**Background**

A toy company supplies a large retail chain that reviews its range every year and sends back broken toys. It needs a talking toy robot on wheels for children from six years up. The robot drives about the floor, talks, listens, moves its head, and backs onto an existing charging station.

**Goals**

- Drive at 0.2 m/s or more on hard floors, climb a 5 degree ramp, and turn on the spot.
- Lower the head by at least 30 mm and bring it forward by at least 40 mm within 1.5 s, with the face still looking ahead.
- Turn the head at least 40 degrees each way. The head stays where it is when the power goes off.
- Speak, listen, and notice a hand held before the face.
- Sense a touch from ahead of 1.5 N or less, and tell left from right.
- Play for one hour on a charge.

**Constraints**

- 50,000 a year.
- At most 350 mm long, 275 mm wide, 175 mm high and 1.35 kg.
- At least 5 mm of clearance under the body.
- Power comes from the company's 4.8 V, 2,000 mAh rechargeable pack, 58 x 51 x 14.5 mm and 115 g.
- The station has two sprung contacts 28 mm apart, 26 mm in from the robot's rear end. It gives 7.5 V and sends a 38 kHz infrared beacon. The robot may stand on it for days.
- Children hold the wheels, twist the head, press any edge of it with 10 N, and lift the robot by its head. None of this may break it.
- EN 71-1 and EN 62115 apply. The battery opens only with a tool, and its screws stay with the door.
- Returned robots must open without damage, so that motors and boards can be changed.
- Use is indoors and dry.

The designer's answer:

**What the floor asks of the wheels**

I design for 1.2 kg, which weighs 11.8 N. I want more than half of that on the driven wheels, so the nose carries at most 5.9 N. A 5 degree ramp pulls back with 11.8 × sin 5° = 1.03 N. If the nose support drags with 0.26 of its load, that adds 1.53 N. With 90 mm wheels, each needs 2.56 × 0.045 / 2 = 0.058 N m.

**Two wheels and a ball**

A steered front axle 213 mm ahead of the rear one, turned 30 degrees, gives a radius of 213 / tan 30° = 369 mm, so it can't turn on the spot. Two separately driven wheels can, at a track of 135 mm.

The nose could rest on a swivel wheel. One of 58 mm with 15 mm of trail sweeps a circle of 88 mm, and it kicks the nose sideways when the robot reverses towards its station. A 58 mm ball needs no swing room and has no trail. Three small rollers carry it, and two in front hold it when the robot backs up.

In a turn on the spot the ball drags with about 0.12 of its load. Each wheel then needs 5.9 × 0.12 × 213 / 135 × 0.045 = 0.05 N m, before the scrub of the wide tyres.

**Spur gears for the wheels, worms for neck and head**

All four drives use the same size 130 brushed motor. At 4.8 V I rate it at 0.7 mN m; it stalls at 2.9 mN m. A worm drive of 120:1 at 30 % efficiency would give a wheel 0.025 N m, which fails the ramp. Four spur stages, 10:30, 10:30, 12:40 and 12:48, also make 120:1, and at 78 % they give 0.065 N m. The wheel turns at about 58 rpm, or 0.27 m/s.

Neck and head have the opposite need: they must hold without power. Their worms have a lead of 1.57 mm on a 3.1 mm pitch radius, an angle of 4.6 degrees, which holds as long as friction stays above about 0.08.

**A head that comes forward and stays level**

On a plain hinge the face would tip to the floor with the neck, and a second motor would have to correct it. A vertical lift gives no forward movement. I use a parallelogram: a hollow column 54 mm between pivots, with a link inside it. Folding 70 degrees lowers the head by 54 × (1 − cos 70°) = 36 mm and brings it forward by 54 × sin 70° = 51 mm. At 60 degrees a second that takes 1.2 s.

Taking neck and head together as 0.184 kg at the top, the neck needs 0.184 × 9.81 × 0.051 = 0.092 N m. Worm and gears of 600:1 at 30 % give about 0.125 N m. The body has an open well in which the neck stands, so the folded head has somewhere to go.

The head turns 45 degrees each way on a hollow post. Its motor rides in the head, and its pinion walks round a fixed sector of a 90-tooth wheel.

**Hands stronger than motors**

A stalled wheel would see 2.9 mN m × 120 × 0.78 = 0.27 N m. A sprung face ratchet on each wheel axle is meant to slip at 0.15 to 0.2 N m. The same gear and dog with a softer spring protect the neck at 0.2 to 0.3 N m. In the head, a sprung blade leaves its notch at about 0.12 N m. These figures depend on friction and need testing.

A 10 N press on the head's rear edge acts 97 mm behind the upper pivot. The link, 9.4 mm from the column's line, takes 10 × 97 / 9.4 = 103 N. Beside its eyes 17 mm² of acetal then bear 6 MPa, about a tenth of what acetal stands. It runs on 3 mm steel pins.

**Axles, tyres and bumpers**

A drive case that ended at the clutch would leave 36 mm of axle between its last bush and the tyre's middle. Its nose therefore reaches into the wheel and holds a third bush that ends 6 mm short of that middle.

Each of two bumpers slides 3 mm back on two runners. Its switch trips after 0.8 mm. Spring and switch ask about 0.5 + 0.1 + 0.2 = 0.8 N, which leaves the rest of the 1.5 N for friction.

If the bumpers ended beside the ball, 26 mm apart, a narrower post dead ahead would pass between them and meet the ball. Their tips therefore run on in front of the ball to 2 mm from each other. A push on both would need 2 × 0.8 = 1.6 N, so a pad on the left tip stands 2 mm proud and trips its switch before the right bumper is touched.

A push on the pad acts 70 mm beside spring and switch. The runners, 99 mm apart, each take 70 / 99 = 0.71 of it sideways, and with friction of 0.25 that costs 2 × 0.71 × 0.25 = 0.36 of the push. The other 0.64 must overcome the 0.8 N and 0.09 N of friction under the bumper's weight, which takes 0.89 / 0.64 = 1.4 N. With friction above 0.28 it would take more than 1.5 N, and bare ABS on ABS often rubs harder, so the runners get a little silicone grease.

**Sound, sight and power**

The 40 mm speaker lies under a steel mesh in the well's floor. In the head it would add 11 g to the neck's load and sit beside the microphone; here its centre stays at least 65 mm away. The microphone sits in a silicone boot. An infrared lamp and a 38 kHz receiver behind the visor notice a hand, with a blade between them. Two more receivers look to the rear for the station.

The pack lies low, its middle just ahead of the axle, under a foam pad that is squeezed by 0.8 mm. The station charges it at 0.13 A through a diode and a resistor. Such cells usually bear only about a twentieth of their capacity without end, 2.0 / 20 = 0.1 A, so a timer on the main board, fed by the station, ends the charge. I set it to 24 hours: 24 × 0.13 = 3.1 Ah, about one and a half times the capacity, to cover the losses.

A ten-wire harness, 3 mm thick, runs up the column and through the hollow post, with its slack behind the neck gearbox. No two sockets on the main board take the same plug.

**Moulds for 50,000 a year**

At this volume the shells are injection moulded ABS, mostly with 1.8 mm walls and 0.75 degrees of draft. Bosses and ribs come with the skin, which thermoforming can't do. Gears (but for the neck's sector), bushes, link and neck gearbox are acetal, which runs on steel with little grease. Visor and tail window are polycarbonate, and the tyres TPE. The axles are cold headed with a shoulder for the ratchet's dog, the worms are turned brass, and the mesh is stamped from 0.5 mm steel. Motors, switches, speaker, pins, clips and screws are bought.

**Built as two halves**

Drive units and neck gearbox are closed first. Shell, neck and head then become one top unit, tested by itself. The head board is plugged in through the open face before the visor is screwed in, and the head's screws are driven through holes in the well's floor. Ball, main board, drives, speaker and bumpers go into the chassis, followed by the rear deck. The top is plugged in and held by six screws, and the battery comes last. Repair runs the other way. A glued visor would stop it at the head, whose plugs lie behind it. One screw therefore holds the visor by a tab on the head frame; with the cap and this screw off, it lifts by 10 mm and comes out forwards.

**Check against the brief**

- Size: met, about 319 x 247 x 157 mm against 350 x 275 x 175 mm.
- Mass: met on an estimate of 1.2 kg against 1.35 kg; to be weighed.
- Speed: met, 0.27 m/s against 0.2 m/s.
- Ramp and turning: to be tested. By calculation they need 0.058 and 0.05 N m against 0.065, but the ramp's margin is thin and rests on the ball's drag, and the tyres' scrub in a turn comes on top. The nose's load must be weighed too, with the head forward. If the torque falls short, the gears must reduce more, for which the speed leaves room.
- Clearance: met, 6 mm against 5 mm, under the power switch's lever, the lowest point.
- Head movement: met, 36 mm down, 51 mm forward, 1.2 s, 45 degrees each way, against 30 mm, 40 mm, 1.5 s and 40 degrees. Holding without power rests on the worms' friction; to be tested.
- Speech, hearing and hand sensing: provided; range to be tested.
- Touch: about 0.8 N before friction, and 1.4 N at the very tip with greased runners and friction of 0.25; to be tested, above all with oblique hits, and at the tips for jamming. Should they fail, the runners must stand further apart or the springs be softer. Left and right have their own switches.
- One hour: met by calculation. Four motors at their rated load take 1.1 A, the 3.3 V rail 0.25 A and the speaker about 0.3 A, together 1.65 A, against the 2.0 A that would empty the pack in an hour.
- Pack and station: sizes met; a bay of 60 x 54 x 16.2 mm, pads 28 mm apart, 26 mm from the tail. Days on the station and the drive back to the beacon are to be tested. The timer's 24 hours have still to be settled with the cells' maker, who must know that each return to the station starts them anew, even with a full pack.
- Rough handling: the link bears the 10 N press, but column, carrier and neck pins have yet to be calculated for it. All of it is to be tested, with drops, and with a thumb on the visor, which one screw holds at its top. Whether its free lower edge rattles is to be tested too.
- Standards: to be tested. The door needs a screwdriver and keeps its two screws.
- Repair: met for the main and tail boards, and in the head, where the visor comes off the plugs with one screw once the cap is off. To be tested for the neck's motor and for the wheel motors, since a wheel comes off only once the square hooks of its cover are pressed back from behind. If that harms them, they need sloping backs.
- Volume: the processes suit 50,000 a year, but that isn't shown until cavities, cycle times and assembly time are worked out.

Some weak spots stay open. A full charge takes at least 2.0 / 0.13 = 15 hours. The bumpers don't feel a push from the side, and may feel a wall square ahead on the left only. The buyer has yet to be asked about these. The wheels have no encoders, so distance is only guessed. The neck folds freely only with the head within 5 degrees of centre, which the controller must ensure. A child can still twist the folded head against the column, so both need a strength sum for that, or the head a wider recess. And 64 thread-forming screws make for long assembly.

design.py (build123d, millimetres) builds the pieces and their assembly, and ends with product, the parts list, where each made piece names the folder of its shop programs. Its other words: bodies: what moves as one, the first standing still; joins: how the copies of a body hold; joints: a tree, each at 0 in the pose drawn; holds_by: the pair that keeps a setting, or hand, or load; flexible: thin and springy; stops: copies that meet at the end of a range; loops: pins that close a linkage; couples: gears, screws, belts and cables; followers: pushed along until they touch; rolls: how it runs on the floor; springs: their two ends; cables: drawn only; order: each copy with the way it comes from, and how far; show: about six seconds of the product at work; along: threaded on before the wire is fixed; yearly: how many are made in a year; spec: the ratings, loads, sizes and flows of such a product; drives: what moves each axis. Part 1 of 3:

FILE: design.py
"""Talking wheeled toy robot: two driven wheels, a nose ball, a folding neck and a turning head.
x points to the robot's left, y to its rear, z up; the origin is on the floor under the axle."""

import math
from functools import cache

from build123d import *


WALL, CASE_WALL, DRAFT, PLAY = 1.8, 1.6, 0.75, 0.2

# Thread-forming screws 2.6 x 8 and their bosses
SCREW_D, SCREW_L, PILOT, CLEAR, BOSS, SINK, GRIP, WASHER_T = 2.6, 8, 2.05, 2.9, 5.6, 5.6, 2, 0.8
SPIGOT, SOCKET, TUBE_D = (4.2, 1), (4.35, 1.05), 8.8  # a boss's spigot and its socket, and the tubes that take a whole boss
# Leaf switches: the body's ends, width and height, the lever and its knob, and the holes for a peg and a screw 2 x 8
SWITCH_X, SWITCH_W, SWITCH_T, LEVER_L, KNOB_R, SWITCH_HOLES, SWITCH_SCREW = (-8, 1), 5, 4.2, 12, 1.5, (-2, -5.8), (2, 8)
SWITCH_TRIP, SWITCH_PRESS, SWITCH_TRAVEL, SWITCH_GAP = 1, 2, 4, 0.5  # at the knob

# Wheels
WHEEL_R, TREAD_R, RIM_R, BLOCKS, STRETCH = 45, 43.4, 40.8, 26, 0.9
TYRE_IN, TYRE_OUT = 51, 84
COVER_R, COVER_FACE_R, COVER_OUT = 40.5, 37.5, 87.5
HUB_IN, WEB_IN, WEB_OUT, HOOK_R, HOOK_W, HOOK_ROOT = 62, 73, 75, 33, 7, 81.5

# Nose ball
BALL_R, BALL_Y = 29, -213
BALL_AT = (0, BALL_Y, BALL_R)
CRADLE_Z, CRADLE_T, CRADLE_TOP, CRADLE_FRONT, CRADLE_R, CRADLE_GAP, CRADLE_WALL = 24, 3, 42, -218, 35.5, 0.6, 1
CRADLE_SCREWS = [(37, -208), (-37, -208), (0, -174)]
# The ball pushes the side forks apart. A gusset props each on its ear, and two ribs tie the ear's boss to the chassis
GUSSET_X, GUSSET_T, TIE_T = (27, 32, 40.5), 1.8, 1
# Rollers: the angle round the ball from the robot's left, the angle over its equator, the top of the wall behind each, and whether its fork opens up (1) or down (-1).
# The first three carry the nose, the last two hold the ball in reverse. Its drag is at most 0.26 of its load, and 0.12 in a turn
ROLLERS = [(90, 15, -1, -1), (-7, 26, 9, -1), (187, 26, 9, -1), (-30, 3, -1, 1), (210, 3, -1, 1)]
ROLLER_D, ROLLER_W, ROLLER_PIN, FORK_EYE = 5, 2.6, (1.5, 6), 1.95
FORK_TOP, FORK_WAIST = 3, 1  # a fork that opens up ends this far over its pin, and its gap is narrowest this far under it

# Body. An oval is (front, rear, half width, height at y = OVAL_Y, rise towards the rear).
OVAL_Y = -100
BELT_Z, BELT_RISE = 47, 0.075  # the plane in which the shell meets the bumpers
RIM_Z, RIM_RISE = 84, 0.28  # the plane of the well's rim
DOME = [(-234, 8, 108, BELT_Z + 0.5, BELT_RISE), (-232.5, -7, 102.5, 58, 0.13), (-229.5, -22, 93, 68, 0.19), (-225.5, -32, 81, 77, 0.24), (-221, -36.5, 66.5, RIM_Z, RIM_RISE)]
WELL = (-219, -38.5, 64.5, RIM_Z, RIM_RISE)
WELL_Z, WELL_INSET = 32, 3.5
WELL_SLOT = (3.5, 67)  # half width and foot of the slot in the well's back
ARCH_X, ARCH_Y, SHELL_END = 49, -48.5, -20
SHROUD_R, NOSE_X, NOSE_Y = 32.5, 24.5, -200  # the shroud over the ball, and its opening
TRIM_TIP, TRIM_LIP, TRIM_T = -151, 10, 1.3
TRIM_PLAN = [(0.15, TRIM_TIP), (71, TRIM_TIP, 2), (96, -103, 4), (85, -90, 20), (69, -58, 60), (38, -31, 50), (0.15, -25)]
TRIM_VENTS, VENT_FROM, VENT_TO, VENT_PITCH = 4, (68.3, -133.5), (73.2, -136.4), 3.5
TRIM_SEAM = (0.4, 1.4)  # a groove in the shell, this far outside the trims
TRIM_SCREWS = [(79, -108), (52, -59.5)]
SHELL_SCREWS = [(46, -203, 36), (88, -118, 46), (73, -62, 58)]
NECK_HOLES = [(22.5, -125, -66), (20.2, -144.6, -100)]  # in the well's floor
DRIVER_D = 7  # holes in the well's floor under the head's screws

# Bumpers
BUMPER_PLAN = [(0, -249), (32, -242), (67, -221), (97, -189), (118, -140), (123, -98), (114, -42), (100, -3), (88, 13)]
BUMPER_FOOT_Z, BUMPER_FOOT_RISE, BUMPER_BEVEL = 13, -0.035, (7, 5)
BUMPER_TIP, BUMPER_TAIL_X = 1.5, 89.5
BUMPER_PAD, BUMPER_PAD_Z = [(1.6, -251.5, 0.6), (6, -251.5, 1.5), (6, -247.6), (1.6, -247.6)], (18.3, 30)  # on the left tip
BUMPER_HOLES, BUMPER_HOLE_D, BUMPER_HOLE_Z = (33.3, 42), 3.4, 26.4
# Each bumper slides straight back. Two arms carry runners, which lie in pockets of the chassis
BUMPER_TRAVEL, GUIDES, GUIDE_Z, RUNNER, ARM_T, ARM_Z, ARM_TOP = 3, [(64, -187), (87.5, -88)], 30, (2.6, 14), 2, 19, 50
BUMPER_SPRING_AT, BUMPER_SPRING_L = (GUIDES[0][0] + 6.5, GUIDES[0][1] + 0.85, 34), 12
FINGER, BUMPER_SWITCH_Z = (82, -163.3), 23  # works the switch
FINGER_PRESS, FINGER_LEAD = 0.2, (0.8, 1.5)  # it bears on the knob already at rest, and a bevel at its foot leads it past the knob
LEDGE = (47, -221.5)  # carries the bumper's lip beside the ball and stops it in a crash

# Chassis
BELLY_Z, TRAY_Z, TAIL_X, TAIL_Y = 8, BELT_Z - 3, 48, 68
FLOOR_Z, TRAY_PLAN = BELLY_Z + WALL, [(0, -134, 94), (0, -108, 102)]
BAY, BAY_Z, DOOR_Z = (30, -37.5, 16.5), 27.8, 11.6
POCKET, CONNECTOR, CONNECTOR_Y = (26, 23.5, 4.2), (23, 6.4, 4), 20  # behind the bay, for the battery's connector
DOOR_SCREWS, DOOR_GRIP = [(24, BAY[1] - 6.5), (-24, POCKET[1] + 6.5)], (16, 1.6)
CAPTIVE, INSERT, DOOR_CLIP = (3, 10, 2.3, 6), (4, 4), (6, 2.3)  # a captive screw's thread, length, waist and waist's length; its brass insert; its clip
INSERT_Z = DOOR_Z - WALL + CAPTIVE[1] + 0.6
PACK, PAD_SIZE, PAD_T = (58, 51, 14.5), (36, 30, 3), 2.5  # four AA cells side by side, under a foam pad
PADS = [(14, 42), (-14, 42)]
BOARD_AT, BOARD_SIZE, BOARD_T = (57, -109, 18), (50, 82), 1.6
BOARD_HOLES = [(x, y) for x in (-21, 21) for y in (-37, 37)]
POWER_SWITCH, POWER_PINS = (4, 30), (-4.7, 0, 4.7)  # on the board
# Sockets on the main board: x and y of the first pin, the way in which the pins run, their number and pitch. No two take the same plug.
PLUGS = {"battery": (20.5, 27.5, 90, 2, 2.5), "charger": (20.5, 15.5, 90, 3, 2), "wheels": (20.5, 2, 90, 4, 2), "neck": (20.5, -15.5, 90, 6, 2), "bumpers": (20.5, -31, 90, 5, 2),
         "head": (12.5, -31, 90, 10, 2), "speaker": (10.5, -37, 0, 2, 2), "tail": (1.5, 37, 0, 7, 2)}
SPEAKER_AT, SPEAKER_Z, SPEAKER_RING = (-31, -160), WELL_Z - WALL - 1.4, (41, 34.8, 2)

# Deck, post and hood
DECK_Z, DECK_SCREWS, DECK_SCREW_Z = 63, [(39.5, -11), (39.5, 24)], 50
POST_Y, POST_D, POST_Z = (-11, -6), 15, 83
POST_CAP_Z, POST_SCREW_Y, EYE_Y = (87, 90.5), -13.5, -7
HOOD = [(-4, 52, 40, DECK_Z, 0), (-1, 49, 37, 70, 0), (7, 41, 27, 77.5, 0), (20, 28, 6, 82, 0)]
HOOD_FRONT, WINDOW, WINDOW_SILL, HOOD_SCREWS = 24, (33, 15.5), 67, [(22, 33), (-22, 33)]
DECK_SEAM, DECK_NOTCH = (42, 8.5), (6, 20)  # half width and y
# The tail board stands in the hood. Its two receivers look to the rear through a port each, on either side of a rib
TAIL_BOARD_AT, TAIL_BOARD_SIZE, RECEIVER_AT, PORT_X, PORT_H = (0, 33, DECK_Z + 6.1), (38, 12), (3.6, 0.5), (1.8, 9.5), 6
TAIL_PLUGS, DECK_HOLE = {"tail lead": (8.6, -3, 0, 6, 1.25), "light sensor": (-13, -3, 0, 2, 1.25)}, (12.5, 41, 11, 6)

# Pedestal and grille
DESK_Z, DESK_RISE, DESK_PEAK = 69, 0.28, -81
PEDESTAL_PLAN, DESK_EDGE_R = [(25, -150, 6), (31, -112, 60), (28, -63, 14)], 2.4
PEDESTAL_FOOT = (-163, -58, 36.5, WELL_Z + 0.5, 0)
PEDESTAL_POST = (-151, 14, 52)
PEDESTAL_SCREWS, PEDESTAL_PEGS = [(0, PEDESTAL_POST[0]), (26.5, -108), (-26.5, -108)], [(28.5, -79), (-28.5, -79)]
GRILLE_T, MESH_D, MESH_PITCH = 0.5, 1.8, 3.3
GRILLE_PLAN = [(0, -176, 0), (13, -176, 30), (32, -193, 20), (36, -197, 1), (53, -175, 70), (60.3, -141, 90), (60, -114, 2), (40, -114, 2), (40, -122, 2), (31, -122, 2), (26, -153, 6), (8, -160, 10)]

# Neck: a parallelogram of column and link
NECK_W, NECK_Y = 38, -108
NECK_Z, NECK_L, FOLD, OVERRUN = 64, 54, 70, 3  # pivots, range, and the angle from a range's end to its stop
HEAD_Z = NECK_Z + NECK_L
NECK_SEAM, TOE = 16.5, (-35.7, -8.6)
LINK_OFFSET = tuple(-11.5 * f(math.radians(FOLD / 2)) for f in (math.cos, math.sin))
NECK_PIN_D, NECK_PIN_L, NECK_SCREWS, NECK_SCREW_X = 3, 32, [(2, 14), (2, 34)], 6
LINK_T = 4.5
# Braces in the column: where they meet the front and the rear wall, and their tips; the front ones end short of the link
NECK_BRACES, BRACE_TIPS, BRACE_T = [(7, 24, 41), (4, 28.6)], (-7, NECK_SCREW_X - 0.5), 1.8
CHEEK_X, CARRIER_Z, CARRIER_X, POST_R = (7.5, 10.5), (126.8, 129.3), 12, 9
HARNESS_D, HARNESS_GRIP = 3, (8.5, 24)

# Head
HEAD_FORM = (2.4, 0.04)  # fullness, and how much wider the front is
BRIM_Z, BRIM_RISE = 131.5, -0.14
CAP = [(-166, -11, 47, BRIM_Z, BRIM_RISE), (-160, -18, 43.5, 141, BRIM_RISE), (-143, -41, 32, 150.5, -0.13), (-111, -89, 5, 155, -0.09)]
BOWL = [(-165.6, -11.5, 46.6, BRIM_Z, BRIM_RISE), (-165, -22, 45.3, 120, -0.1), (-164, -42, 41.3, 108.5, -0.05), (-158.5, -62, 30.5, 99.5, -0.025), (-141, -80, 13, 94.5, -0.01)]
CAP_GROOVE = [(28, -152), (29.7, -131), (32.5, -105)]
CAP_SLASHES, SLASH_FROM, SLASH_TO, SLASH_PITCH = 4, (29.8, -142), (35.6, -138.6), 3.3
CAP_CREASE = [CAP_GROOVE[-1], (38.5, -99.5), (43, -93)]
CAP_SEAM = [(49, -88), (41, -85), (31, -61), (17, -51), (0, -49)]
GROOVE_W, GROOVE_DEEP = 1.1, 0.5
CHEEK_PANEL = [(-123.5, 140), (-123.5, 122), (-86, 116), (-87, 140)]  # y and z
VISOR_EDGE = [(7.5, 108.5, 6), (14.5, 114, 8), (17, 122.5, 2), (35, 132, 2), (32.5, 146)]  # x and z
VISOR_SCREW = (0, -157.2, 137)  # the top of its boss on the head frame, on which the visor's tab lies
VISOR_FRAME, BEZEL = [(9, 103, 9), (18, 111, 8), (19.5, 117, 2), (41, 128, 1), (34.5, 146)], 1.8  # a recess, and the raised rim that it leaves round the visor
TUNNEL_R, TUNNEL_X, TUNNEL_STEP, TUNNEL_END, TUNNEL_LOW = 29, 26, -44, -25, 114  # the neck folds with the head 5 degrees off centre
FRAME_Z = CARRIER_Z[1] + PLAY
FRAME_SCREWS, CAP_SCREWS, CAP_SCREW_Z = [(32.5, -100), (29.5, -74)], [(35, -117), (31.5, -61)], 123
HEAD_BOARD_AT, HEAD_BOARD_SIZE, MIC_AT, MIC_PORT = (0, -144, 118.3), (46, 22), (0, -152.5, 102), 2.8
# The head board's sockets lie behind the visor's opening, through which they are plugged
HEAD_PLUGS = {"harness": (-5.6, -7, 0, 10, 1.25), "microphone": (-10.5, -1.5, 0, 3, 1.25), "centre switch": (-1.9, -1.5, 0, 4, 1.25), "motor": (8.5, -1.5, 0, 2, 1.25)}
BAFFLE = (-159.5, 121.5)  # front and foot of the blade between infrared lamp and receiver

# Gears: module, teeth and shift; all have a pressure angle of 20 degrees
MODULE, BACKLASH, PIN_D, AXLE_D, AXLE_FLAT = 0.5, 0.05, 2, 4, 3.5
PINION_SHIFT, WHEEL_SHIFT = 0.3, -0.1
MOTOR_TEETH, CLUTCH_TEETH, CLUTCH_W = 10, 48, 4
COMPOUNDS = [(30, 10, 2.5, 4), (30, 12, 3, 5.3), (40, 12, 3, 6.5)]  # teeth and widths of wheel and pinion
NECK_MODULE, NECK_TEETH, NECK_SECTOR, HEAD_SECTOR = 0.8, 12, 60, 90
WORM_R, WORM_TIP_R, WORM_ROOT_R, WORM_L, WORM_MESH, WORM_START = 3.1, 3.5, 2.5, 10, 6, (2, 3)
WORM_LEAD, WORM_GAP, WORM_BORE = math.pi * MODULE, 0.36, 2.05
DOG_R, DOG_L, DOG_TEETH, DOG_LIFT, DOG_BORE, KNURL_D = 7.2, 5.1, 6, 0.6, 4.1, 4.18
SHOULDER_D, SHOULDER_T = 6, 0.8  # headed on each shaft; the dog is pressed up to it
CLUTCH_SPRING_D, CLUTCH_SPRING_L, CLIP_T, CLIP_GROOVE = 6.4, 10, 0.6, 3.2
MOTOR_D, MOTOR_FLATS, MOTOR_L, MOTOR_SHAFT_L, MOTOR_TAG = 20.1, 15.1, 25, 9, 6.63  # size 130


def centres(pinion, wheel, module=MODULE):
    return module * ((pinion + wheel) / 2 + PINION_SHIFT + WHEEL_SHIFT)


def polar(radius, degrees, centre=(0, 0)):
    return (centre[0] + radius * math.cos(math.radians(degrees)), centre[1] + radius * math.sin(math.radians(degrees)))


# Drive unit. Its X runs to the rear from the axle, its Z outwards from the middle plane.
GEAR_X = [centres(COMPOUNDS[2][1], CLUTCH_TEETH)]
GEAR_X.insert(0, GEAR_X[0] + centres(COMPOUNDS[1][1], COMPOUNDS[2][0]))
GEAR_X.insert(0, GEAR_X[0] + centres(COMPOUNDS[0][1], COMPOUNDS[1][0]))
MOTOR_X = GEAR_X[0] + centres(MOTOR_TEETH, COMPOUNDS[0][0])
GEAR_Z, PIN_Z, PIN_L = [5, 8.2, 13], [2.4, 4, 9.5], [12, 16, 16]
CASE_Z, CASE_SEAM, MOTOR_Z, CLUTCH_Z, CASE_TOP = 1.2, 12.4, 14, 17, 29.6
BUSH_D, BUSH_L, BUSH_FLANGE, BUSH_Z = 6.4, 3.4, 0.8, (5, 27.9)
NOSE_D, NOSE_Z = 11.4, HUB_IN - BUSH_FLANGE - 0.3  # the case reaches into the wheel and holds a third bush next to the hub
NOSE_ROOM = NOSE_D / 2 - (TAIL_X - WALL - CASE_TOP) * math.tan(math.radians(DRAFT)) + 0.05  # chassis and deck close round it
AXLE_Z = (1.8, 77.5)
CASE_SCREWS, CASE_EARS, EAR_Z, EAR_T = [(32, 12), (32, -12), (-17.4, 0)], (-23.5, 62.3), 6.5, 2.2
MOTOR_POST_X = MOTOR_X + MOTOR_FLATS / 2 + 3

# Neck gearbox. Its X and Y are the robot's y and z, its Z the robot's x.
NECK_PIVOT, SHAFT_ANGLE, IDLER_ANGLE = (NECK_Y, NECK_Z), -55, -40
LINK_PIVOT = (NECK_Y + LINK_OFFSET[0], NECK_Z + LINK_OFFSET[1])
NECK_SHAFT = polar(centres(NECK_TEETH, NECK_SECTOR, NECK_MODULE), SHAFT_ANGLE, NECK_PIVOT)
NECK_IDLER = polar(centres(COMPOUNDS[1][1], CLUTCH_TEETH), IDLER_ANGLE, NECK_SHAFT)
NECK_MOTOR = (NECK_IDLER[0] + WORM_START[0] + WORM_MESH, NECK_IDLER[1] - WORM_R - MODULE * COMPOUNDS[1][0] / 2 - 0.05)
BOX_SEAM, BOX_RIGHT, BOX_LEFT, NECK_DOG_Z, HORN_T = 3.5, -12, 15.2, -2.9, 3.5
NECK_SHAFT_Z, NECK_PINION_Z, NECK_IDLER_PIN_Z = (-21.3, 15), (-19.5, -12.3), -7.1
BOX_SCREWS, BOX_EARS, BOX_EAR_Z = [(-99, 24.7), (-73, 42.5)], [(26.5, -87), (21, -58)], (18, 21)  # it hangs by its ears under the shell
# A notch in the column's cover: its two ends press the switches, each at this angle and this way round
NECK_SWITCHES, NOTCH_R, NECK_KNOB_R = {"up": (-36, -1), "down": (-73, 1)}, 14.5, 17

# Head turn
TURN, TURN_AXIS, TURN_ANGLE, TURN_Z, SECTOR_Z = 45, (0, NECK_Y), -126, 139.5, (132.6, 135.6, 137.4)
COLLAR_R, COLLAR_Z, BLADE, DETENT = 14.5, (139.6, 141.8, 145.8), (26.4, 0.95), 0.65
# The centre switch is pressed all the while that the head is left of centre, so the controller knows which way to turn it home, and stops it on the cam's ramp
CAM_RAMP, CAM_END = 35, 146
FRAME_TOP = TURN_Z - MOTOR_FLATS / 2
TURN_IDLER = polar(centres(COMPOUNDS[2][1], HEAD_SECTOR), TURN_ANGLE, TURN_AXIS)
TURN_MOTOR = (TURN_IDLER[0] + WORM_START[1] + WORM_MESH + WORM_LEAD, TURN_IDLER[1] - WORM_R - MODULE * COMPOUNDS[2][0] / 2 - 0.05)
TURN_PIN_Z, TURN_POSTS, TURN_POST_Z = 128.4, [(-25.5, -138), (23, -126)], 143


def tan(degrees):
    return math.tan(math.radians(degrees))


def both(points):
    """The points and their mirror images on the right side."""
    return [(side * x, *rest) for x, *rest in points for side in (1, -1)]


def level(y, z, rise):
    """The height at y of a sloping plane."""
    return z + rise * (y - OVAL_Y)


def above(z, rise):
    """All that lies over a sloping plane."""
    return Solid.make_box(800, 800, 300, Plane((-400, OVAL_Y - 300, z - 300 * rise), x_dir=(1, 0, 0), z_dir=(0, -rise, 1)))


def box(x0, x1, y0, y1, z0, z1):
    return Solid.make_box(abs(x1 - x0), abs(y1 - y0), abs(z1 - z0), Plane((min(x0, x1), min(y0, y1), min(z0, z1))))


def peg(x, y, z0, z1, d, draft=DRAFT):
    """A round boss or core pin, d across at z0 and thinner towards z1."""
    plane, long = Plane((x, y, z0), x_dir=(0.6, 0.8, 0), z_dir=(0, 0, z1 - z0)), abs(z1 - z0)
    return Solid.make_cone(d / 2, d / 2 - long * tan(draft), long, plane) if draft else Solid.make_cylinder(d / 2, long, plane)


def rod(at, along, d, long):
    return Solid.make_cylinder(d / 2, long, Plane(at, z_dir=along))


def rib(x0, x1, y0, y1, z0, z1, draft=DRAFT):
    """A block of this size at z0, drafted towards z1."""
    (x0, x1), (y0, y1), less = sorted((x0, x1)), sorted((y0, y1)), abs(z1 - z0) * tan(draft)
    way = math.copysign(1, z1 - z0)
    corner = Plane((x0, y1 if way > 0 else y0, z0), x_dir=(1, 0, 0), z_dir=(0, -way, 0))
    return Solid.make_wedge(x1 - x0, abs(z1 - z0), y1 - y0, less, less, x1 - x0 - less, y1 - y0 - less, corner)


def drafted(outline, z0, z1, draft=DRAFT):
    """A solid from outline(inset) at z0, drafted towards z1."""
    return Solid.make_loft([Pos(0, 0, z0) * outline(0), Pos(0, 0, z1) * outline(abs(z1 - z0) * tan(draft))], ruled=True)


def rounded(corners, inset=0):
    """A closed outline through corners (x, y, radius), anticlockwise, moved inwards by inset."""
    arcs = []
    for before, here, after in zip(corners[-1:] + corners[:-1], corners, corners[1:] + corners[:1]):
        p = Vector(*here[:2])
        a, b = (p - Vector(*before[:2])).normalized(), (Vector(*after[:2]) - p).normalized()
        turn = math.atan2(a.cross(b).Z, a.dot(b))
        middle = Vector(-a.Y - b.Y, a.X + b.X).normalized()
        p += middle * (inset / math.cos(turn / 2))
        r = max(here[2] - math.copysign(1, turn) * inset, 0.3) if here[2:] and here[2] else 0
        back = r * abs(math.tan(turn / 2))
        arcs.append((p - a * back, p + middle * math.copysign(r / math.cos(turn / 2) - r, turn), p + b * back, r))
    edges = []
    for (start, mid, end, r), following in zip(arcs, arcs[1:] + arcs[:1]):
        edges += ([Edge.make_three_point_arc(start, mid, end)] if r else []) + [Edge.make_line(end, following[0])]
    return Wire(edges)


def block(corners, z0, z1, inset=0, draft=DRAFT):
    """A drafted solid on a rounded outline."""
    return drafted(lambda less: rounded(corners, inset + less), z0, z1, draft)


def symmetric(half):
    """A whole outline from the corners of its left half, listed from front to rear."""
    return list(half) + [(-x, *rest) for x, *rest in reversed(half) if x]


def wrap(circles, inset=0):
    """The outline of a band round circles (x, y, radius), listed anticlockwise."""
    normals = []
    for a, b in zip(circles, circles[1:] + circles[:1]):
        normals.append(math.degrees(math.atan2(b[1] - a[1], b[0] - a[0]) - math.acos((a[2] - b[2]) / math.dist(a[:2], b[:2]))))
    edges = []
    for k, (a, b) in enumerate(zip(circles, circles[1:] + circles[:1])):
        turn = (normals[k] - normals[k - 1]) % 360
        edges.append(Edge.make_three_point_arc(*(polar(a[2] - inset, normals[k - 1] + turn * f, a) for f in (0, 0.5, 1))))
        edges.append(Edge.make_line(polar(a[2] - inset, normals[k], a), polar(b[2] - inset, normals[k], b)))
    return Wire(edges)


def lobe(circles, z0, z1, inset=0, draft=DRAFT):
    """A drafted solid round circles."""
    return drafted(lambda less: wrap(circles, inset + less), z0, z1, draft)


def prism(outline, plane, start, end):
    """An outline drawn on a plane, extruded from start to end along its normal."""
    return Solid.extrude(Face(plane.offset(start) * outline), plane.z_dir * (end - start))


def turned(*points):
    """A profile of (radius, z) revolved about Z."""
    return Solid.revolve(Face(Wire.make_polygon([(r, 0, z) for r, z in points])), 360, Axis.Z)


def pilot(x, y, z0, z1):
    """The cored hole for a screw that enters at z0, with its lead-in."""
    way, deep = math.copysign(1, z1 - z0), abs(z1 - z0)
    return Pos(x, y, z0) * turned((0, -way * 0.01), (PILOT / 2 + 0.3, -way * 0.01), (PILOT / 2 + 0.03, way * 0.4), (PILOT / 2 + 0.03 - deep * tan(0.55), way * deep), (0, way * deep))


def sunk(x, y, z0, z1):
    """The well for a screw's head, from z0 to GRIP short of z1, and the hole on through z1."""
    way, deep = math.copysign(1, z1 - z0), abs(z1 - z0) - GRIP
    return Pos(x, y, z0) * turned((0, 0), (SINK / 2 + deep * tan(DRAFT), 0), (SINK / 2, way * deep), (CLEAR / 2, way * deep), (CLEAR / 2, way * (deep + GRIP + 0.01)), (0, way * (deep + GRIP + 0.01)))


def spigot(x, y, z, way):
    """The end of a boss at z that locates the piece screwed to it."""
    d, long = SPIGOT
    return peg(x, y, z, z + way * long, d, 6)


def seat(x, y, z, way, deep):
    """The socket for a spigot, and the screw's hole on through the piece."""
    return peg(x, y, z, z + way * SOCKET[1], SOCKET[0], 0) + peg(x, y, z, z + way * deep, CLEAR, 0)


def mouth(x, y, z):
    """The socket, with its lead-in, in which a whole boss stands at z."""
    r = (BOSS + PLAY) / 2
    return Pos(x, y, z) * turned((0, 0), (r, 0), (r, 0.7), (r + 0.3, 1), (r + 0.3, 1.01), (0, 1.01))


def column(x, y, z0, z1, d):
    """A drafted column that ends d across at z1."""
    return peg(x, y, z0, z1, d + 2 * abs(z1 - z0) * tan(DRAFT))


def gear(count, shift, module=MODULE, tip=None):
    """The face of an involute spur gear with one tooth on +X."""
    pitch = module * count / 2
    base, root, tip = pitch * math.cos(math.radians(20)), pitch + module * (shift - 1.25), tip or pitch + module * (shift + 1)
    roll = lambda r: math.tan(math.acos(min(base / r, 1))) - math.acos(min(base / r, 1))
    half = lambda r: math.degrees((module * (math.pi / 2 + 2 * shift * tan(20)) - BACKLASH) / (2 * pitch) + roll(pitch) - roll(r))
    low, edges = max(base, root), []
    radii = (low, 0.6 * low + 0.4 * tip, tip)
    for k in range(count):
        at, following = k * 360 / count, (k + 1) * 360 / count
        for side in (-1, 1):
            edges.append(Edge.make_three_point_arc(*(polar(r, at + side * half(r)) for r in radii)))
            if low > root:
                edges.append(Edge.make_line(polar(root, at + side * half(low)), polar(low, at + side * half(low))))
        edges.append(Edge.make_line(polar(tip, at - half(tip)), polar(tip, at + half(tip))))
        edges.append(Edge.make_line(polar(root, at + half(low)), polar(root, following - half(low))))
    return Face(Wire(edges))


def meshed(phase, count, toward, mate):
    """The angle of a tooth of the mate, which lies in the direction toward from a gear with a tooth at phase."""
    return toward + 180 + 180 / mate - (phase - toward) * count / mate


def gear_sector(count, module, phase, start, end):
    """The whole teeth of a wheel between two angles; phase is the angle of one tooth."""
    pitch = 360 / count
    start, end = (phase + pitch * (math.floor((angle - phase) / pitch) + 0.5) for angle in (start, end))
    rim = [polar(module * count, start + (end - start) * f) for f in (0, 0.5, 1)]
    return gear(count, WHEEL_SHIFT, module).rotate(Axis.Z, phase) & Face(Wire([Edge.make_line((0, 0), rim[0]), Edge.make_three_point_arc(*rim), Edge.make_line(rim[2], (0, 0))]))


def switch_at(x, y, z, angle):
    """The place of a switch whose lever points along angle, with its free knob at x, y."""
    return Location((x, y, z), angle) * Pos(-LEVER_L, 0, 0)


def lever_angle(pressed):
    return math.degrees(math.asin(pressed / LEVER_L))


def switch_stand(place, high):
    """The boss that a switch is screwed to, and the peg that clocks it."""
    pin, screw = SWITCH_HOLES
    return place * (lobe([(screw, 0, 2), (pin, 0, 1.3)], 0, -high, draft=-0.55) + peg(pin, 0, 0, 2, 1.95, 3))


def switch_pilot(place, deep=5):
    return place * peg(SWITCH_HOLES[1], 0, 0.01, -deep, 1.62, 0.55)


def oval(row, inset=0, lift=0, form=(2, 0), start=-1, count=24):
    """A closed spline round a row of sizes; it starts at the front (-1) or the rear (1)."""
    front, rear, half, z, rise = row
    points = []
    for k in range(count):
        across, along = (start * math.copysign(abs(v) ** (2 / form[0]), v) for v in (round(f(2 * math.pi * k / count), 9) for f in (math.sin, math.cos)))
        y = (front + rear) / 2 + ((rear - front) / 2 - inset) * along
        points.append(Vector(-(half - inset) * across * (1 - form[1] * along), y, level(y, z + lift, rise)))
    return Wire([Edge.make_spline(points, periodic=True, parameters=list(range(count + 1)))])


@cache
def dome(depth=0):
    """The body's skin, or the surface that lies depth under it."""
    return Solid.make_loft([oval(row, 0.8 * depth, -0.8 * depth) for row in DOME])


@cache
def well(out=0):
    """The room of the well, or that room grown by out."""
    return Solid.make_loft([oval((*WELL[:3], WELL_Z, 0), WELL_INSET - out, -out), oval(WELL, -0.5 - out, 6)], ruled=True)


@cache
def crown(depth=0):
    """The head's skin over the brim."""
    return Solid.make_loft([oval(row, 0.85 * depth, -0.85 * depth, HEAD_FORM) for row in CAP])


@cache
def bowl(depth=0):
    """The head's skin under the brim."""
    return Solid.make_loft([oval(row, 0.85 * depth, 0.85 * max(depth, 0), HEAD_FORM, 1, 16) for row in BOWL])


@cache
def hood(depth=0):
    skin = Solid.make_loft([oval(row, 0.8 * depth, -0.8 * depth) for row in HOOD])
    return skin & rib(-60, 60, HOOD_FRONT + depth, 90, DECK_Z - 5, 100)


def shroud(depth=0):
    """The housing of the ball: round on top, a cone at its foot."""
    r = SHROUD_R - depth
    knee = polar(r, 28)
    profile = Wire([Edge.make_line((0, 0, -2), (r / math.cos(math.radians(28)) + 2 * tan(28), 0, -2)), Edge.make_line((r / math.cos(math.radians(28)) + 2 * tan(28), 0, -2), (knee[0], 0, knee[1])),
                    Edge.make_three_point_arc(*((x, 0, z) for x, z in (knee, polar(r, 60), (0, r)))), Edge.make_line((0, 0, r), (0, 0, -2))])
    return Location(BALL_AT, -90) * Solid.revolve(Face(profile), 360, Axis.Z)


def arches(out=0):
    """The room of the wheels and the deck behind the shell."""
    return block(symmetric([(ARCH_X, SHELL_END), (ARCH_X, ARCH_Y, 4), (150, ARCH_Y), (150, 90)]), 45, 125, -out, -DRAFT)


@cache
def tray(depth=0):
    """The chassis's skin, or the room that lies depth inside it."""
    hull = Solid.make_loft([Pos(0, 0, z) * wrap(TRAY_PLAN, inset) for z, inset in ((BELLY_Z + depth, 13 + depth / 4), (BELLY_Z + 7 + depth, 1.5 + depth), (62, depth - 0.7))], ruled=True)
    tail = block(symmetric([(TAIL_X, -90), (TAIL_X, TAIL_Y, 10)]), 62, BELLY_Z + depth, depth)
    return (hull & rib(-150, 150, -300, ARCH_Y - depth, 62, 0)) + tail


@cache
def desk(depth=0):
    """The pedestal's skin, or the room inside it."""
    y, d, top = PEDESTAL_POST
    sides = block(symmetric(PEDESTAL_PLAN), WELL_Z + 0.5 - depth, 85, depth, 1)
    peak = level(DESK_PEAK, DESK_Z, DESK_RISE)
    roof = rounded([(-170, 20), (-55, 20), (-55, peak - 26), (DESK_PEAK + 3, peak + 3 * DESK_RISE, 12), (-170, level(-170, DESK_Z, DESK_RISE))], depth)
    body = (sides & prism(roof, Plane.YZ, -50, 50)).solid()
    if depth:
        post = peg(0, y, WELL_Z + 0.5 - depth, top - depth, d - 2 * depth)
        return body + post.fillet(DESK_EDGE_R - depth, post.edges().group_by(Axis.Z)[-1])
    # The post flares into the front wall, and the edges of both are rounded
    post = block(symmetric([(d / 2 - 1, y - d / 2, 5.5), (d / 2 + 0.8, y + 0.4, 4), (d + 3, y + 3), (d + 3, y + 6)]), WELL_Z + 0.5, top)
    edges = [edge for edge in body.edges() if edge.bounding_box().min.Z > WELL_Z + 5 and (abs(edge.center().X) > 1 or not NECK_Y < edge.center().Y < PEDESTAL_PLAN[2][1] - 4)]
    return body.fillet(DESK_EDGE_R, edges) + post.fillet(DESK_EDGE_R, [edge for edge in post.edges().group_by(Axis.Z)[-1] if edge.center().Y < y + 3])


def tunnel(out=0):
    """The recess under the head in which the neck turns and folds."""
    plan = symmetric([(TUNNEL_R, NECK_Y - TUNNEL_R, TUNNEL_R - 0.5), (TUNNEL_R, NECK_Y + 14, 20), (TUNNEL_X, NECK_Y + 26, 10), (TUNNEL_X, TUNNEL_STEP, 2)])
    high = block(plan, 90, FRAME_Z + (0 if out else 5), -out - 0.5)
    return high + block(symmetric([(TUNNEL_X - 0.5, -60), (TUNNEL_X - 0.5, TUNNEL_END, 6)]), 90, TUNNEL_LOW + out, -out)


def bumper_line(inset, z, rise):
    plan = Edge.make_spline([Vector(*p) for p in BUMPER_PLAN], tangents=[Vector(1, 0), Vector(-0.7, 0.7)])
    flat = [plan.position_at(k / 16) + plan.tangent_at(k / 16).rotate(Axis.Z, 90) * inset for k in range(17)]
    points = [Vector(p.X, p.Y, level(p.Y, z, rise)) for p in flat]
    corner = Vector(0, points[-1].Y, points[-1].Z)
    return Wire([Edge.make_spline(points, parameters=list(range(17))), Edge.make_line(points[-1], corner), Edge.make_line(corner, points[0])])


@cache
def fender(depth=0):
    """The left bumper's skin, filled up to the middle plane."""
    wide, high = BUMPER_BEVEL
    return Solid.make_loft([bumper_line(depth - 0.3, BUMPER_FOOT_Z - depth, BUMPER_FOOT_RISE), bumper_line(depth + 0.4, BELT_Z - high - depth / 2, BELT_RISE), bumper_line(wide + depth / 2, BELT_Z - depth, BELT_RISE)], ruled=True)


def cut(*tools):
    add(list(tools), mode=Mode.SUBTRACT)


def trim_seat(x, y):
    """The height at which a trim's boss stands in its cup in the shell."""
    return level(y, RIM_Z, RIM_RISE) - 18


def vents():
    """The slots of the left trim."""
    return [lobe([(VENT_FROM[0], VENT_FROM[1] + k * VENT_PITCH, 0.7), (VENT_TO[0], VENT_TO[1] + k * VENT_PITCH, 0.7)], 62, 85, draft=0) for k in range(TRIM_VENTS)]


def nose_opening():
    return block(symmetric([(NOSE_X, -260), (NOSE_X, NOSE_Y, 16)]), 70, 20)


def well_slot(out=0):
    half, foot = WELL_SLOT
    return rib(-half - out, half + out, WELL[1] - 10, WELL[1] + 1 + out, 110, foot - out)


def roller_centre(latitude):
    """A roller's distance from the ball's upright axis, and its height over the ball's centre."""
    return polar(BALL_R + 0.02 + ROLLER_D / 2, latitude)


def blister(out=0):
    """The room of the rear roller in the back of the shroud."""
    far, high = (v + ROLLER_D / 2 + 0.6 + out for v in roller_centre(ROLLERS[0][1]))
    room = rib(-5.2 - out, 5.2 + out, BALL_Y + far - 12, BALL_Y + far, WELL_Z - (WALL / 2 if out else WALL + 1), BALL_R + high)
    return room.fillet(2.5 + out, room.edges() - room.edges().group_by(Axis.Z)[0])


def trim_seam():
    outline = symmetric([(x, y, *r) for x, y, *r in TRIM_PLAN[1:-1]] + [(0, TRIM_PLAN[-1][1])])
    near, far = (prism(rounded(outline, -out), Plane.XY, 55, 115) for out in TRIM_SEAM)
    return far - near - dome(GROOVE_DEEP)


def make_shell():
    with BuildPart() as shell:
        add(dome())
        cut(dome(WALL))
        add((well(WALL) + well_slot(WALL)) - above(RIM_Z - 0.7, RIM_RISE) - (Solid.extrude(Face(oval(DOME[0], -9)), (0, 0, 70)) - dome(WALL / 2)))  # the well's wall and floor
        add((arches(WALL) & dome(WALL / 2)) & above(DOME[0][3], BELT_RISE))  # walls of the wheel arches
        cut(arches(), well() + well_slot())
        add((shroud() & well(WALL / 2)) - nose_opening())
        add(blister(1.3))
        cut(shroud(WALL) + nose_opening())
        cut(blister())
        # Bosses for chassis and neck gearbox, cups for the trims, and openings in the floor
        add([(column(x, y, 100, z, BOSS) & dome(WALL / 2)) + (column(x, y, z + 6, z, BOSS)) for x, y, z in both(SHELL_SCREWS)])
        add([column(x, y, 110, trim_seat(x, y) - GRIP, BOSS + 3.4) & dome(WALL / 2) for x, y in both(TRIM_SCREWS)])
        cut(*[pilot(x, y, z, z + min(shell_height(x, y) - z - 3, 20)) for x, y, z in both(SHELL_SCREWS)])
        cut(*[sunk(x, y, 110, trim_seat(x, y) - GRIP) for x, y in both(TRIM_SCREWS)])
        add([column(x, y, WELL_Z - 1, BOX_EAR_Z[1], BOSS) + spigot(x, y, BOX_EAR_Z[1], -1) for x, y in both(BOX_EARS)])
        cut(*[pilot(x, y, BOX_EAR_Z[1] - SPIGOT[1], WELL_Z - WALL) for x, y in both(BOX_EARS)])
        with BuildSketch(Plane.XY.offset(WELL_Z)):
            for half, front, rear in NECK_HOLES:
                with Locations((0, (front + rear) / 2)):
                    RectangleRounded(2 * half, rear - front, 2)
            with Locations(SPEAKER_AT):
                Circle(SPEAKER_RING[1] / 2)
            with Locations(*PEDESTAL_SCREWS, *PEDESTAL_PEGS):
                Circle(CLEAR / 2)
            with Locations(*both(CAP_SCREWS)):
                Circle(DRIVER_D / 2)
        extrude(amount=-WALL, mode=Mode.SUBTRACT)
        cut(*pair(*vents()))
        cut(trim_seam())
    return shell.part


def height(skin, x, y):
    """The top of a skin over a point of the plan."""
    return max(point.Z for face in skin.faces() for point, _ in face.find_intersection_points(Axis((x, y, 0), (0, 0, 1))))


def shell_height(x, y):
    return height(dome(), x, y)


@cache
def make_left_trim():
    with BuildPart() as trim:
        add(dome(-TRIM_T - 0.3) & block(TRIM_PLAN, 55, 115, draft=1.5))
        cut(dome(-0.1) - well(-0.1), well(-TRIM_T), well(0.3) - above(RIM_Z - TRIM_LIP, RIM_RISE))
        # Bosses that stand in the shell's cups
        add([column(x, y, 112, trim_seat(x, y), SINK - 0.4) & dome(-1) for x, y in TRIM_SCREWS])
        cut(*[pilot(x, y, trim_seat(x, y), shell_height(x, y) - 0.8) for x, y in TRIM_SCREWS], *vents())
    return trim.part


def make_right_trim():
    return mirror(make_left_trim(), Plane.YZ)


def bumper_holes():
    return [rod((x, -250, BUMPER_HOLE_Z), (0, 1, 0), BUMPER_HOLE_D, 19) for x in BUMPER_HOLES]


def bumper_ends(out=0):
    """What the left bumper leaves free at the nose and at the wheel."""
    return [rib(-20, BUMPER_TIP + out, -300, 50, 70, 0), rib(-20, BUMPER_TAIL_X + out + 0.6, ARCH_Y + 1 - out, 50, 70, 0)]


def spring_peg(start, end):
    """A square peg in one end of the left bumper's spring."""
    x, y, z = BUMPER_SPRING_AT
    return box(x - 1.3, x + 1.3, y + start, y + end, z - 1.5, z + 1.5)


@cache
def plain_bumper():
    (wide, long), half = RUNNER, ARM_T / 2
    tongues = [box(x - 3, 130, y - long / 2, y + half, 30, 60) for x, y in (*GUIDES, FINGER)]
    with BuildPart() as bumper:
        add(fender())
        cut(fender(WALL) - [rib(-20, BUMPER_TIP + WALL - 0.6, -300, 50, 0, 70, -DRAFT), rib(-20, BUMPER_TAIL_X + WALL, ARCH_Y + 1 - WALL, 50, 0, 70, -DRAFT)])
        cut(*bumper_ends(), peg(0, BALL_Y, 70, 0, 2 * BALL_R + 8), drafted(lambda less: oval((*DOME[0][:3], 0, 0), 2.1 + less), 0, 70, 0.6) - tongues, *bumper_holes())
        # Under tongues of the lip hang the arms with their runners, and the finger; a rib beside the ball meets the ledge
        ribs = [rib(x, 130, y - half, y + half, ARM_TOP, ARM_Z, 0.55) + rib(x - wide / 2, x + wide / 2, y - long / 2 + 0.1, y + long / 2, ARM_TOP, ARM_Z, 0.55) for x, y in GUIDES]
        finger = rib(FINGER[0] - 2.9, FINGER[0] + 2.9, FINGER[1] - half, FINGER[1] + half, ARM_TOP, BUMPER_SWITCH_Z - 1, 0.55)
        foot = finger.faces().sort_by(Axis.Z)[0]
        ribs += [finger.chamfer(*FINGER_LEAD, foot.edges().sort_by(Axis.Y)[-1:], foot), rib(LEDGE[0] - 1, LEDGE[0] + 1, -245, LEDGE[1] - 1.53 - BUMPER_TRAVEL, 38, 26)]
        add([one & fender(WALL / 2) for one in ribs] + [spring_peg(-0.5, 3)])
    return bumper.part


def make_left_bumper():
    """Its pad meets a wall first, so that its switch trips before the right bumper is touched."""
    with BuildPart() as bumper:
        add(plain_bumper())
        add(block(BUMPER_PAD, *BUMPER_PAD_Z))
    return bumper.part


def make_right_bumper():
    return mirror(plain_bumper(), Plane.YZ)


def pair(*shapes):
    """The shapes of the left side and their mirror images."""
    return [one for shape in shapes for one in (shape, shape.mirror(Plane.YZ))]


def bumper_switch_at(side):
    face = FINGER[1] + ARM_T / 2 - (ARM_TOP - BUMPER_SWITCH_Z - SWITCH_T) * tan(0.55)
    return switch_at(side * FINGER[0], face - FINGER_PRESS + KNOB_R, BUMPER_SWITCH_Z, 90 - side * 90)


def door_outline(inset):
    half, front, rear = BAY[0] + 2, BAY[1] - 2, POCKET[1] + 2
    (x, y), (other_x, other_y) = DOOR_SCREWS
    return rounded([(-half, front, 3), (x - 5, front, 0), (x - 5, y - 4.5, 3), (half, y - 4.5, 3), (half, rear, 3), (other_x + 5, rear, 0), (other_x + 5, other_y + 4.5, 3), (-half, other_y + 4.5, 3)], inset)


def bay(out=0):
    """The battery's room with the pocket for its connector and the recess for its door."""
    half, front, rear = BAY
    pocket = block(symmetric([(POCKET[0], rear - 5, 2), (POCKET[0], POCKET[1], 1)]), DOOR_Z - 1, DOOR_Z + POCKET[2] + out, -out)
    return block(symmetric([(half, front, 2), (half, rear, 2)]), DOOR_Z - 1, BAY_Z + out, -out) + pocket + drafted(lambda less: door_outline(less - out - PLAY), BELLY_Z - (0 if out else 1), DOOR_Z + out)


def wall_recess(x, y, out, top):
    """The recess in the tail's side in which a deck screw sits, grown by out."""
    return lobe([(x, y, SINK / 2 + 0.55 + out), (x + math.copysign(12, x), y, SINK / 2 + 0.55 + out)], BELLY_Z - 1, top)


def spring_window():
    """The window in the belly through which the underside of the left spring's peg is formed."""
    x, y, z = BUMPER_SPRING_AT
    return rib(x - 1.6, x + 1.6, y + BUMPER_SPRING_L - 3.4, y + BUMPER_SPRING_L - 0.02, z - 1.5, 0, -0.55)


def arm_notch(x, y, foot):
    """The way of a bumper's arm through the chassis; its front face is the bumper's stop at rest."""
    return rib(x, 130, y - ARM_T / 2 - 0.02, y + ARM_T / 2 + BUMPER_TRAVEL + 0.3, ARM_TOP, foot, 0.55)


def nose_notch(side):
    """The bed of a drive's nose in the side of the tail."""
    return rod((side * 45, 0, WHEEL_R), (side, 0, 0), 2 * NOSE_ROOM, 10) + rib(side * 45, side * 55, -NOSE_ROOM - 0.05, NOSE_ROOM + 0.05, WHEEL_R, 60, -DRAFT)


def chassis_notches():
    """The seat that keeps the ball in, the room of its cradle, the beds of the drives' noses, and the notches on whose floors the bumpers' arms slide."""
    return [Location(BALL_AT, 90) * Solid.make_sphere(BALL_R + 0.5, angle2=0), peg(0, BALL_Y, CRADLE_Z, 60, 2 * CRADLE_R + 1, -DRAFT), nose_notch(1), nose_notch(-1),
            *pair(*[arm_notch(x, y, ARM_Z - 0.05) for x, y in GUIDES])]


def door_screw_hole(x, y):
    """From below: the seat of the screw's clip and the way of its thread. From above: the seat of the insert."""
    clip, way, (d, long) = DOOR_CLIP[0] / 2 + PLAY, CAPTIVE[0] / 2 + PLAY, INSERT
    return Pos(x, y) * turned((0, DOOR_Z), (clip, DOOR_Z), (clip, DOOR_Z + CLIP_T), (way, DOOR_Z + CLIP_T), (way + 0.05, INSERT_Z - long), (d / 2, INSERT_Z - long), (d / 2, INSERT_Z), (0, INSERT_Z))


def make_chassis():
    root, inside, (wide, long) = FLOOR_Z - 0.5, tray(WALL / 2), RUNNER
    ledge_x, ledge_y = LEDGE
    with BuildPart() as chassis:
        add(tray())
        cut(tray(WALL))
        add(pair(lobe([(ledge_x, ledge_y, 1.6), (ledge_x, ledge_y + 11, 1.2)], 38, 24) - inside))
        cut(above(TRAY_Z, BELT_RISE))
        add(pair(peg(ledge_x, ledge_y + 1.5, 33, level(ledge_y - BUMPER_TRAVEL, BELT_Z - WALL, BELT_RISE) - 0.1, 2.6, 0), rib(ledge_x - 0.9, ledge_x + 0.9, ledge_y + 5, SHELL_SCREWS[0][1], root, GUIDE_Z) & inside))
        # Pockets of the bumpers' runners, tied to the side by two walls each
        add(pair(*[(rib(x - wide / 2 - 2, x + wide / 2 + 2, y - long / 2 - 2.2, y + long / 2 + BUMPER_TRAVEL + 2.2, root, GUIDE_Z, 0.55) + rib(x, 130, y - 2.7, y + BUMPER_TRAVEL + 3, root, GUIDE_Z, 0.55)) & inside for x, y in GUIDES]))
        cut(*pair(*[(rib(x - wide / 2 - PLAY, x + wide / 2 + PLAY, y - long / 2 - 0.4, y + long / 2 + BUMPER_TRAVEL + 0.4, ARM_TOP, FLOOR_Z, 0.55) + arm_notch(x, y, FLOOR_Z)) & tray(WALL) for x, y in GUIDES]))
        cut(*chassis_notches())
        # Battery bay, screw tubes and bosses
        add(bay(WALL))
        add([column(x, y, root, z + 1, TUBE_D) for x, y, z in both(SHELL_SCREWS)] + [(wall_recess(x, y, CASE_WALL, DECK_SCREW_Z) & inside) + peg(x, y, DECK_SCREW_Z, DECK_SCREW_Z + 1, BOSS + 2.8, 0) for x, y in both(DECK_SCREWS)])
        bosses = [(x, y, CRADLE_Z + SPIGOT[1]) for x, y in CRADLE_SCREWS] + [(BOARD_AT[0] + x, BOARD_AT[1] + y, BOARD_AT[2]) for x, y in BOARD_HOLES]
        posts = both([(EAR_Z, y, WHEEL_R - EAR_T / 2) for y in CASE_EARS])
        add([column(x, y, root, min(z, CRADLE_Z), BOSS) for x, y, z in bosses] + [spigot(x, y, CRADLE_Z, 1) for x, y in CRADLE_SCREWS])
        x, y = CRADLE_SCREWS[0]
        add(pair(*[lobe([(x, y, TIE_T / 2), (*end, TIE_T / 2)], CRADLE_Z, root, draft=-0.55) & inside for end in (SHELL_SCREWS[0][:2], (x, BALL_Y - BALL_R))]))
        add([column(x, y, BAY_Z + 1, z, BOSS + 0.6) if y < BAY[2] else lobe([(x, y, 3.55), (x, y + 5, 3.55)], root, z) & inside for x, y, z in posts])
        add([lobe([(x, y, 3.9), (x, y - math.copysign(2, y), 3.2)], DOOR_Z + 1, INSERT_Z) for x, y in DOOR_SCREWS] + [peg(x, y, root, FLOOR_Z + 2.5, 6.5, 0) for x, y in PADS])
        # Rings under the neck gearbox's ears, on which it comes to rest when a child leans on the head
        add([column(x, y, root, BOX_EAR_Z[0] - 0.3, TUBE_D) - peg(x, y, BOX_EAR_Z[0], root, 6) for x, y in both(BOX_EARS)])
        # Cup of the speaker
        add(peg(*SPEAKER_AT, root, SPEAKER_Z, 44) - peg(*SPEAKER_AT, SPEAKER_Z, root, 40.6) - Location((*SPEAKER_AT, 0), 0) * rib(15, 30, -3, 3, 40, 16))
        add([Location((*SPEAKER_AT, 0), 30 + 60 * k) * rib(17.8, 21, -0.8, 0.8, root, SPEAKER_Z - 1.2) for k in range(6)])
        # Spring seats and switch stands of the bumpers
        x, y, z = BUMPER_SPRING_AT
        back = y + BUMPER_SPRING_L + 0.05
        add(pair(rib(x - 3, x + 3, back, back + 1.6, z + 3, root, -0.55) + rib(x - 0.7, x + 0.7, back + 1, back + 6, GUIDE_Z, root, -0.55) + spring_peg(BUMPER_SPRING_L - 3, BUMPER_SPRING_L + 0.5)))
        add([switch_stand(bumper_switch_at(side), BUMPER_SWITCH_Z - root) for side in (1, -1)])
        # Stiffening ribs across the floor
        add([box(-99, 99, y - 0.6, y + 0.6, root, FLOOR_Z + 3) & inside for y in (-135, -112)])
        cut(bay(), *pair(spring_window()), *[sunk(x, y, BELLY_Z - 0.01, z) + mouth(x, y, z) for x, y, z in both(SHELL_SCREWS)], *[switch_pilot(bumper_switch_at(side), BUMPER_SWITCH_Z - FLOOR_Z) for side in (1, -1)])
        cut(*[wall_recess(x, y, 0, DECK_SCREW_Z - GRIP) + peg(x, y, DECK_SCREW_Z - 3, DECK_SCREW_Z, CLEAR, 0) + mouth(x, y, DECK_SCREW_Z) for x, y in both(DECK_SCREWS)])
        cut(*[pilot(x, y, z, FLOOR_Z) for x, y, z in bosses], *[pilot(x, y, z, z - 9) for x, y, z in posts], *[door_screw_hole(x, y) for x, y in DOOR_SCREWS])
        cut(*[peg(x, y, z - 10.5, BELLY_Z - 0.01 if y > BAY[2] else BAY_Z - 0.01, 3, -DRAFT) for x, y, z in posts], *[peg(x, y, 0, 20, 2.95, 0) for x, y in PADS])
        switch_x, switch_y = BOARD_AT[0] + POWER_SWITCH[0], BOARD_AT[1] + POWER_SWITCH[1]
        cut(box(switch_x - 7, switch_x + 7, switch_y - 4, switch_y + 4, 0, FLOOR_Z + 1), box(17, 24.5, BAY[2] + WALL + 0.1, POCKET[1] - 0.2, DOOR_Z + 1, DOOR_Z + POCKET[2] + WALL))
    return chassis.part


def make_battery_door():
    (long, high), face = DOOR_GRIP, DOOR_Z - WALL
    with BuildPart() as door:
        add(prism(door_outline(0), Plane.XY, face, DOOR_Z))
        add(rib(-long / 2, long / 2, POCKET[1] - 5.3, POCKET[1] - 3.7, face, face - high))  # a grip for the nails
        with BuildSketch(Plane.XY.offset(DOOR_Z)):
            with Locations(*DOOR_SCREWS):
                Circle(CAPTIVE[0] / 2 + 0.1)
        extrude(amount=-WALL, mode=Mode.SUBTRACT)
    return door.part


def make_battery_pad():
    with BuildPart() as pad:
        with BuildSketch():
            RectangleRounded(*PAD_SIZE)
        extrude(amount=PAD_T)
    return pad.part

PAD_PROFILE = [(0, -0.9), (3.2, -0.9), (3.5, -0.6), (3.5, 0), (1.5, 0), (1.5, 5.6), (1.2, 6), (0, 6)]


def make_charging_pad():
    with BuildPart() as pad:
        add(turned(*PAD_PROFILE))
    return pad.part


def ball_half(joint):
    with BuildPart() as half:
        Sphere(BALL_R, arc_size1=0, align=None)
        Sphere(BALL_R - WALL, mode=Mode.SUBTRACT)
        add(turned((BALL_R - WALL, joint[0]), (BALL_R - WALL / 2, joint[0]), (BALL_R - WALL / 2, joint[1]), (BALL_R - WALL, joint[1])) if joint[0] < 0 else peg(0, 0, *joint, 2 * BALL_R - WALL + 0.06, 0), mode=Mode.ADD if joint[0] < 0 else Mode.SUBTRACT)
    return half.part


def make_ball_half_with_tongue():
    return ball_half((-1.2, 0.5))  # step joint for ultrasonic welding


def make_ball_half_with_step():
    return ball_half((0, 1.3))


def ball_room():
    """What the cradle leaves free round the ball."""
    r, foot = BALL_R + CRADLE_GAP, CRADLE_Z - BALL_R - 1
    profile = Wire([Edge.make_three_point_arc(*((x, 0, z) for x, z in ((r, 0), polar(r, 45), (0, r)))), *Wire.make_polygon([(0, 0, r), (0, 0, foot), (r + 0.1, 0, foot), (r, 0, 0)], close=False).edges()])
    return Rot(0, 0, -90) * Solid.revolve(Face(profile), 360, Axis.Z)


def roller_fork(azimuth, latitude, wall, way):
    """Two cheeks that carry a roller's pin, and the wall that joins them."""
    (u, z), foot, half = roller_centre(latitude), CRADLE_Z - BALL_R, ROLLER_PIN[1] / 2 + 1.15
    back, top = u + ROLLER_D / 2 + 1.7, z + (FORK_TOP if way > 0 else FORK_EYE)
    side = rounded([(u - 3, foot), (back + PLAY, foot), (back, wall), (u + FORK_EYE + 0.15, wall), (u + FORK_EYE, top, FORK_EYE - 0.1), (u - FORK_EYE - 0.6, top, 1)])
    return Rot(0, 0, azimuth) * (prism(side, Plane.XZ, -6, 6) & rib(0, 50, -half, half, top + 0.1, foot - 1, -0.55))


def roller_room(azimuth, latitude, way):
    """The room of a roller, and the slots into which its pin is pressed. The ball shuts the forks that open down, the bumpers' lips those that open up."""
    (u, z), (d, long), foot = roller_centre(latitude), ROLLER_PIN, CRADLE_Z - BALL_R - 1
    r, half, wide, back = d / 2 - 0.015, long / 2 + 0.1, ROLLER_W / 2 + 0.15, u + ROLLER_D / 2 + 0.3
    slot = box(u - r, u + r, -half, half, z + way * 2.5, z) + rod((u, -half, z), (0, 1, 0), 2 * r, 2 * half)
    if way > 0:
        top = z + FORK_TOP + 1
        gap = rib(u - r - 0.1, u + r + 0.1, -half - 0.01, half + 0.01, z + 2, top, -0.55) + [rib(15, back, -wide, wide, z - FORK_WAIST, end, -0.55) for end in (top, foot)]
    else:
        gap = rib(15, back, -wide, wide, z + 3, foot, -0.55)
    return Rot(0, 0, azimuth) * (slot + rib(15, u + r + 0.1, -half - 0.01, half + 0.01, z - 2, foot, -0.55) + gap)


def fork_gusset():
    """The gusset of the left fork, and the part of the ear on which it stands."""
    (near, knee, far), (x, y), foot, top = GUSSET_X, CRADLE_SCREWS[0], CRADLE_Z - BALL_R, CRADLE_TOP - BALL_R
    ear = foot + CRADLE_T
    side = rounded([(near, foot), (far, foot), (far, ear + 1), (knee, top), (near, top)])
    blade = prism(side, Plane.XZ, -6, 6) & rib(0, 50, -GUSSET_T / 2, GUSSET_T / 2, ear - 1, top + 1, 0.55)
    return blade + lobe([(x, y - BALL_Y, 4), (knee, 0, 2), (far - 1, 0, 2)], foot, ear, draft=0)


def make_ball_cradle():
    """An open ring round the ball, with the forks of its five rollers. The ring itself meets the ball only in a fall."""
    outer, foot, top = BALL_R + CRADLE_GAP + CRADLE_WALL, CRADLE_Z - BALL_R, CRADLE_TOP - BALL_R
    with BuildPart() as cradle:
        with BuildSketch(Plane.XZ):
            with BuildLine():
                arc = ThreePointArc((outer, 0), polar(outer, 15), (math.sqrt(outer * outer - top * top), top))
                Polyline(arc @ 1, (20, top), (20, foot), (CRADLE_R, foot), (CRADLE_R, foot + CRADLE_T), (outer + 1, foot + CRADLE_T), (outer, 0))
            make_face()
        revolve(axis=Axis.Z)
        cut(block([(0, 0), polar(80, ROLLERS[4][0] + 3), polar(80, ROLLERS[3][0] - 3)], foot - 1, top + 1, draft=-DRAFT), rib(-40, 40, -60, CRADLE_FRONT - BALL_Y, 3, top + 1, -DRAFT))
        add([roller_fork(*row) for row in ROLLERS])
        add([lobe([(x, y - BALL_Y, 4), (0.7 * x, 0.7 * (y - BALL_Y), 8)], foot, foot + CRADLE_T, draft=0) for x, y in CRADLE_SCREWS])
        add(pair(fork_gusset()))
        cut(ball_room())
        cut(*[roller_room(azimuth, latitude, way) for azimuth, latitude, _, way in ROLLERS], *[seat(x, y - BALL_Y, foot, 1, CRADLE_T) for x, y in CRADLE_SCREWS])
    return cradle.part


def make_ball_roller():
    with BuildPart() as roller:
        Cylinder(ROLLER_D / 2, ROLLER_W)
        Hole(ROLLER_PIN[0] / 2 + 0.06)
    return roller.part


def deck_skin(depth=0):
    front = SHELL_END + 0.5 - 3 * depth
    lid = block(symmetric([(TAIL_X - 0.1, front), (TAIL_X - 0.1, TAIL_Y - 0.1, 10)]), 45, DECK_Z - depth, depth)
    lid = lid.chamfer(2 - depth / 2, None, [e for e in lid.edges().group_by(Axis.Z)[-1] if e.center().Y > front + depth + 1])
    post = lobe([(0, y, POST_D / 2) for y in POST_Y], DECK_Z - 3, POST_Z - depth, depth)
    return lid + post.chamfer(2 - depth / 2, None, post.edges().group_by(Axis.Z)[-1])
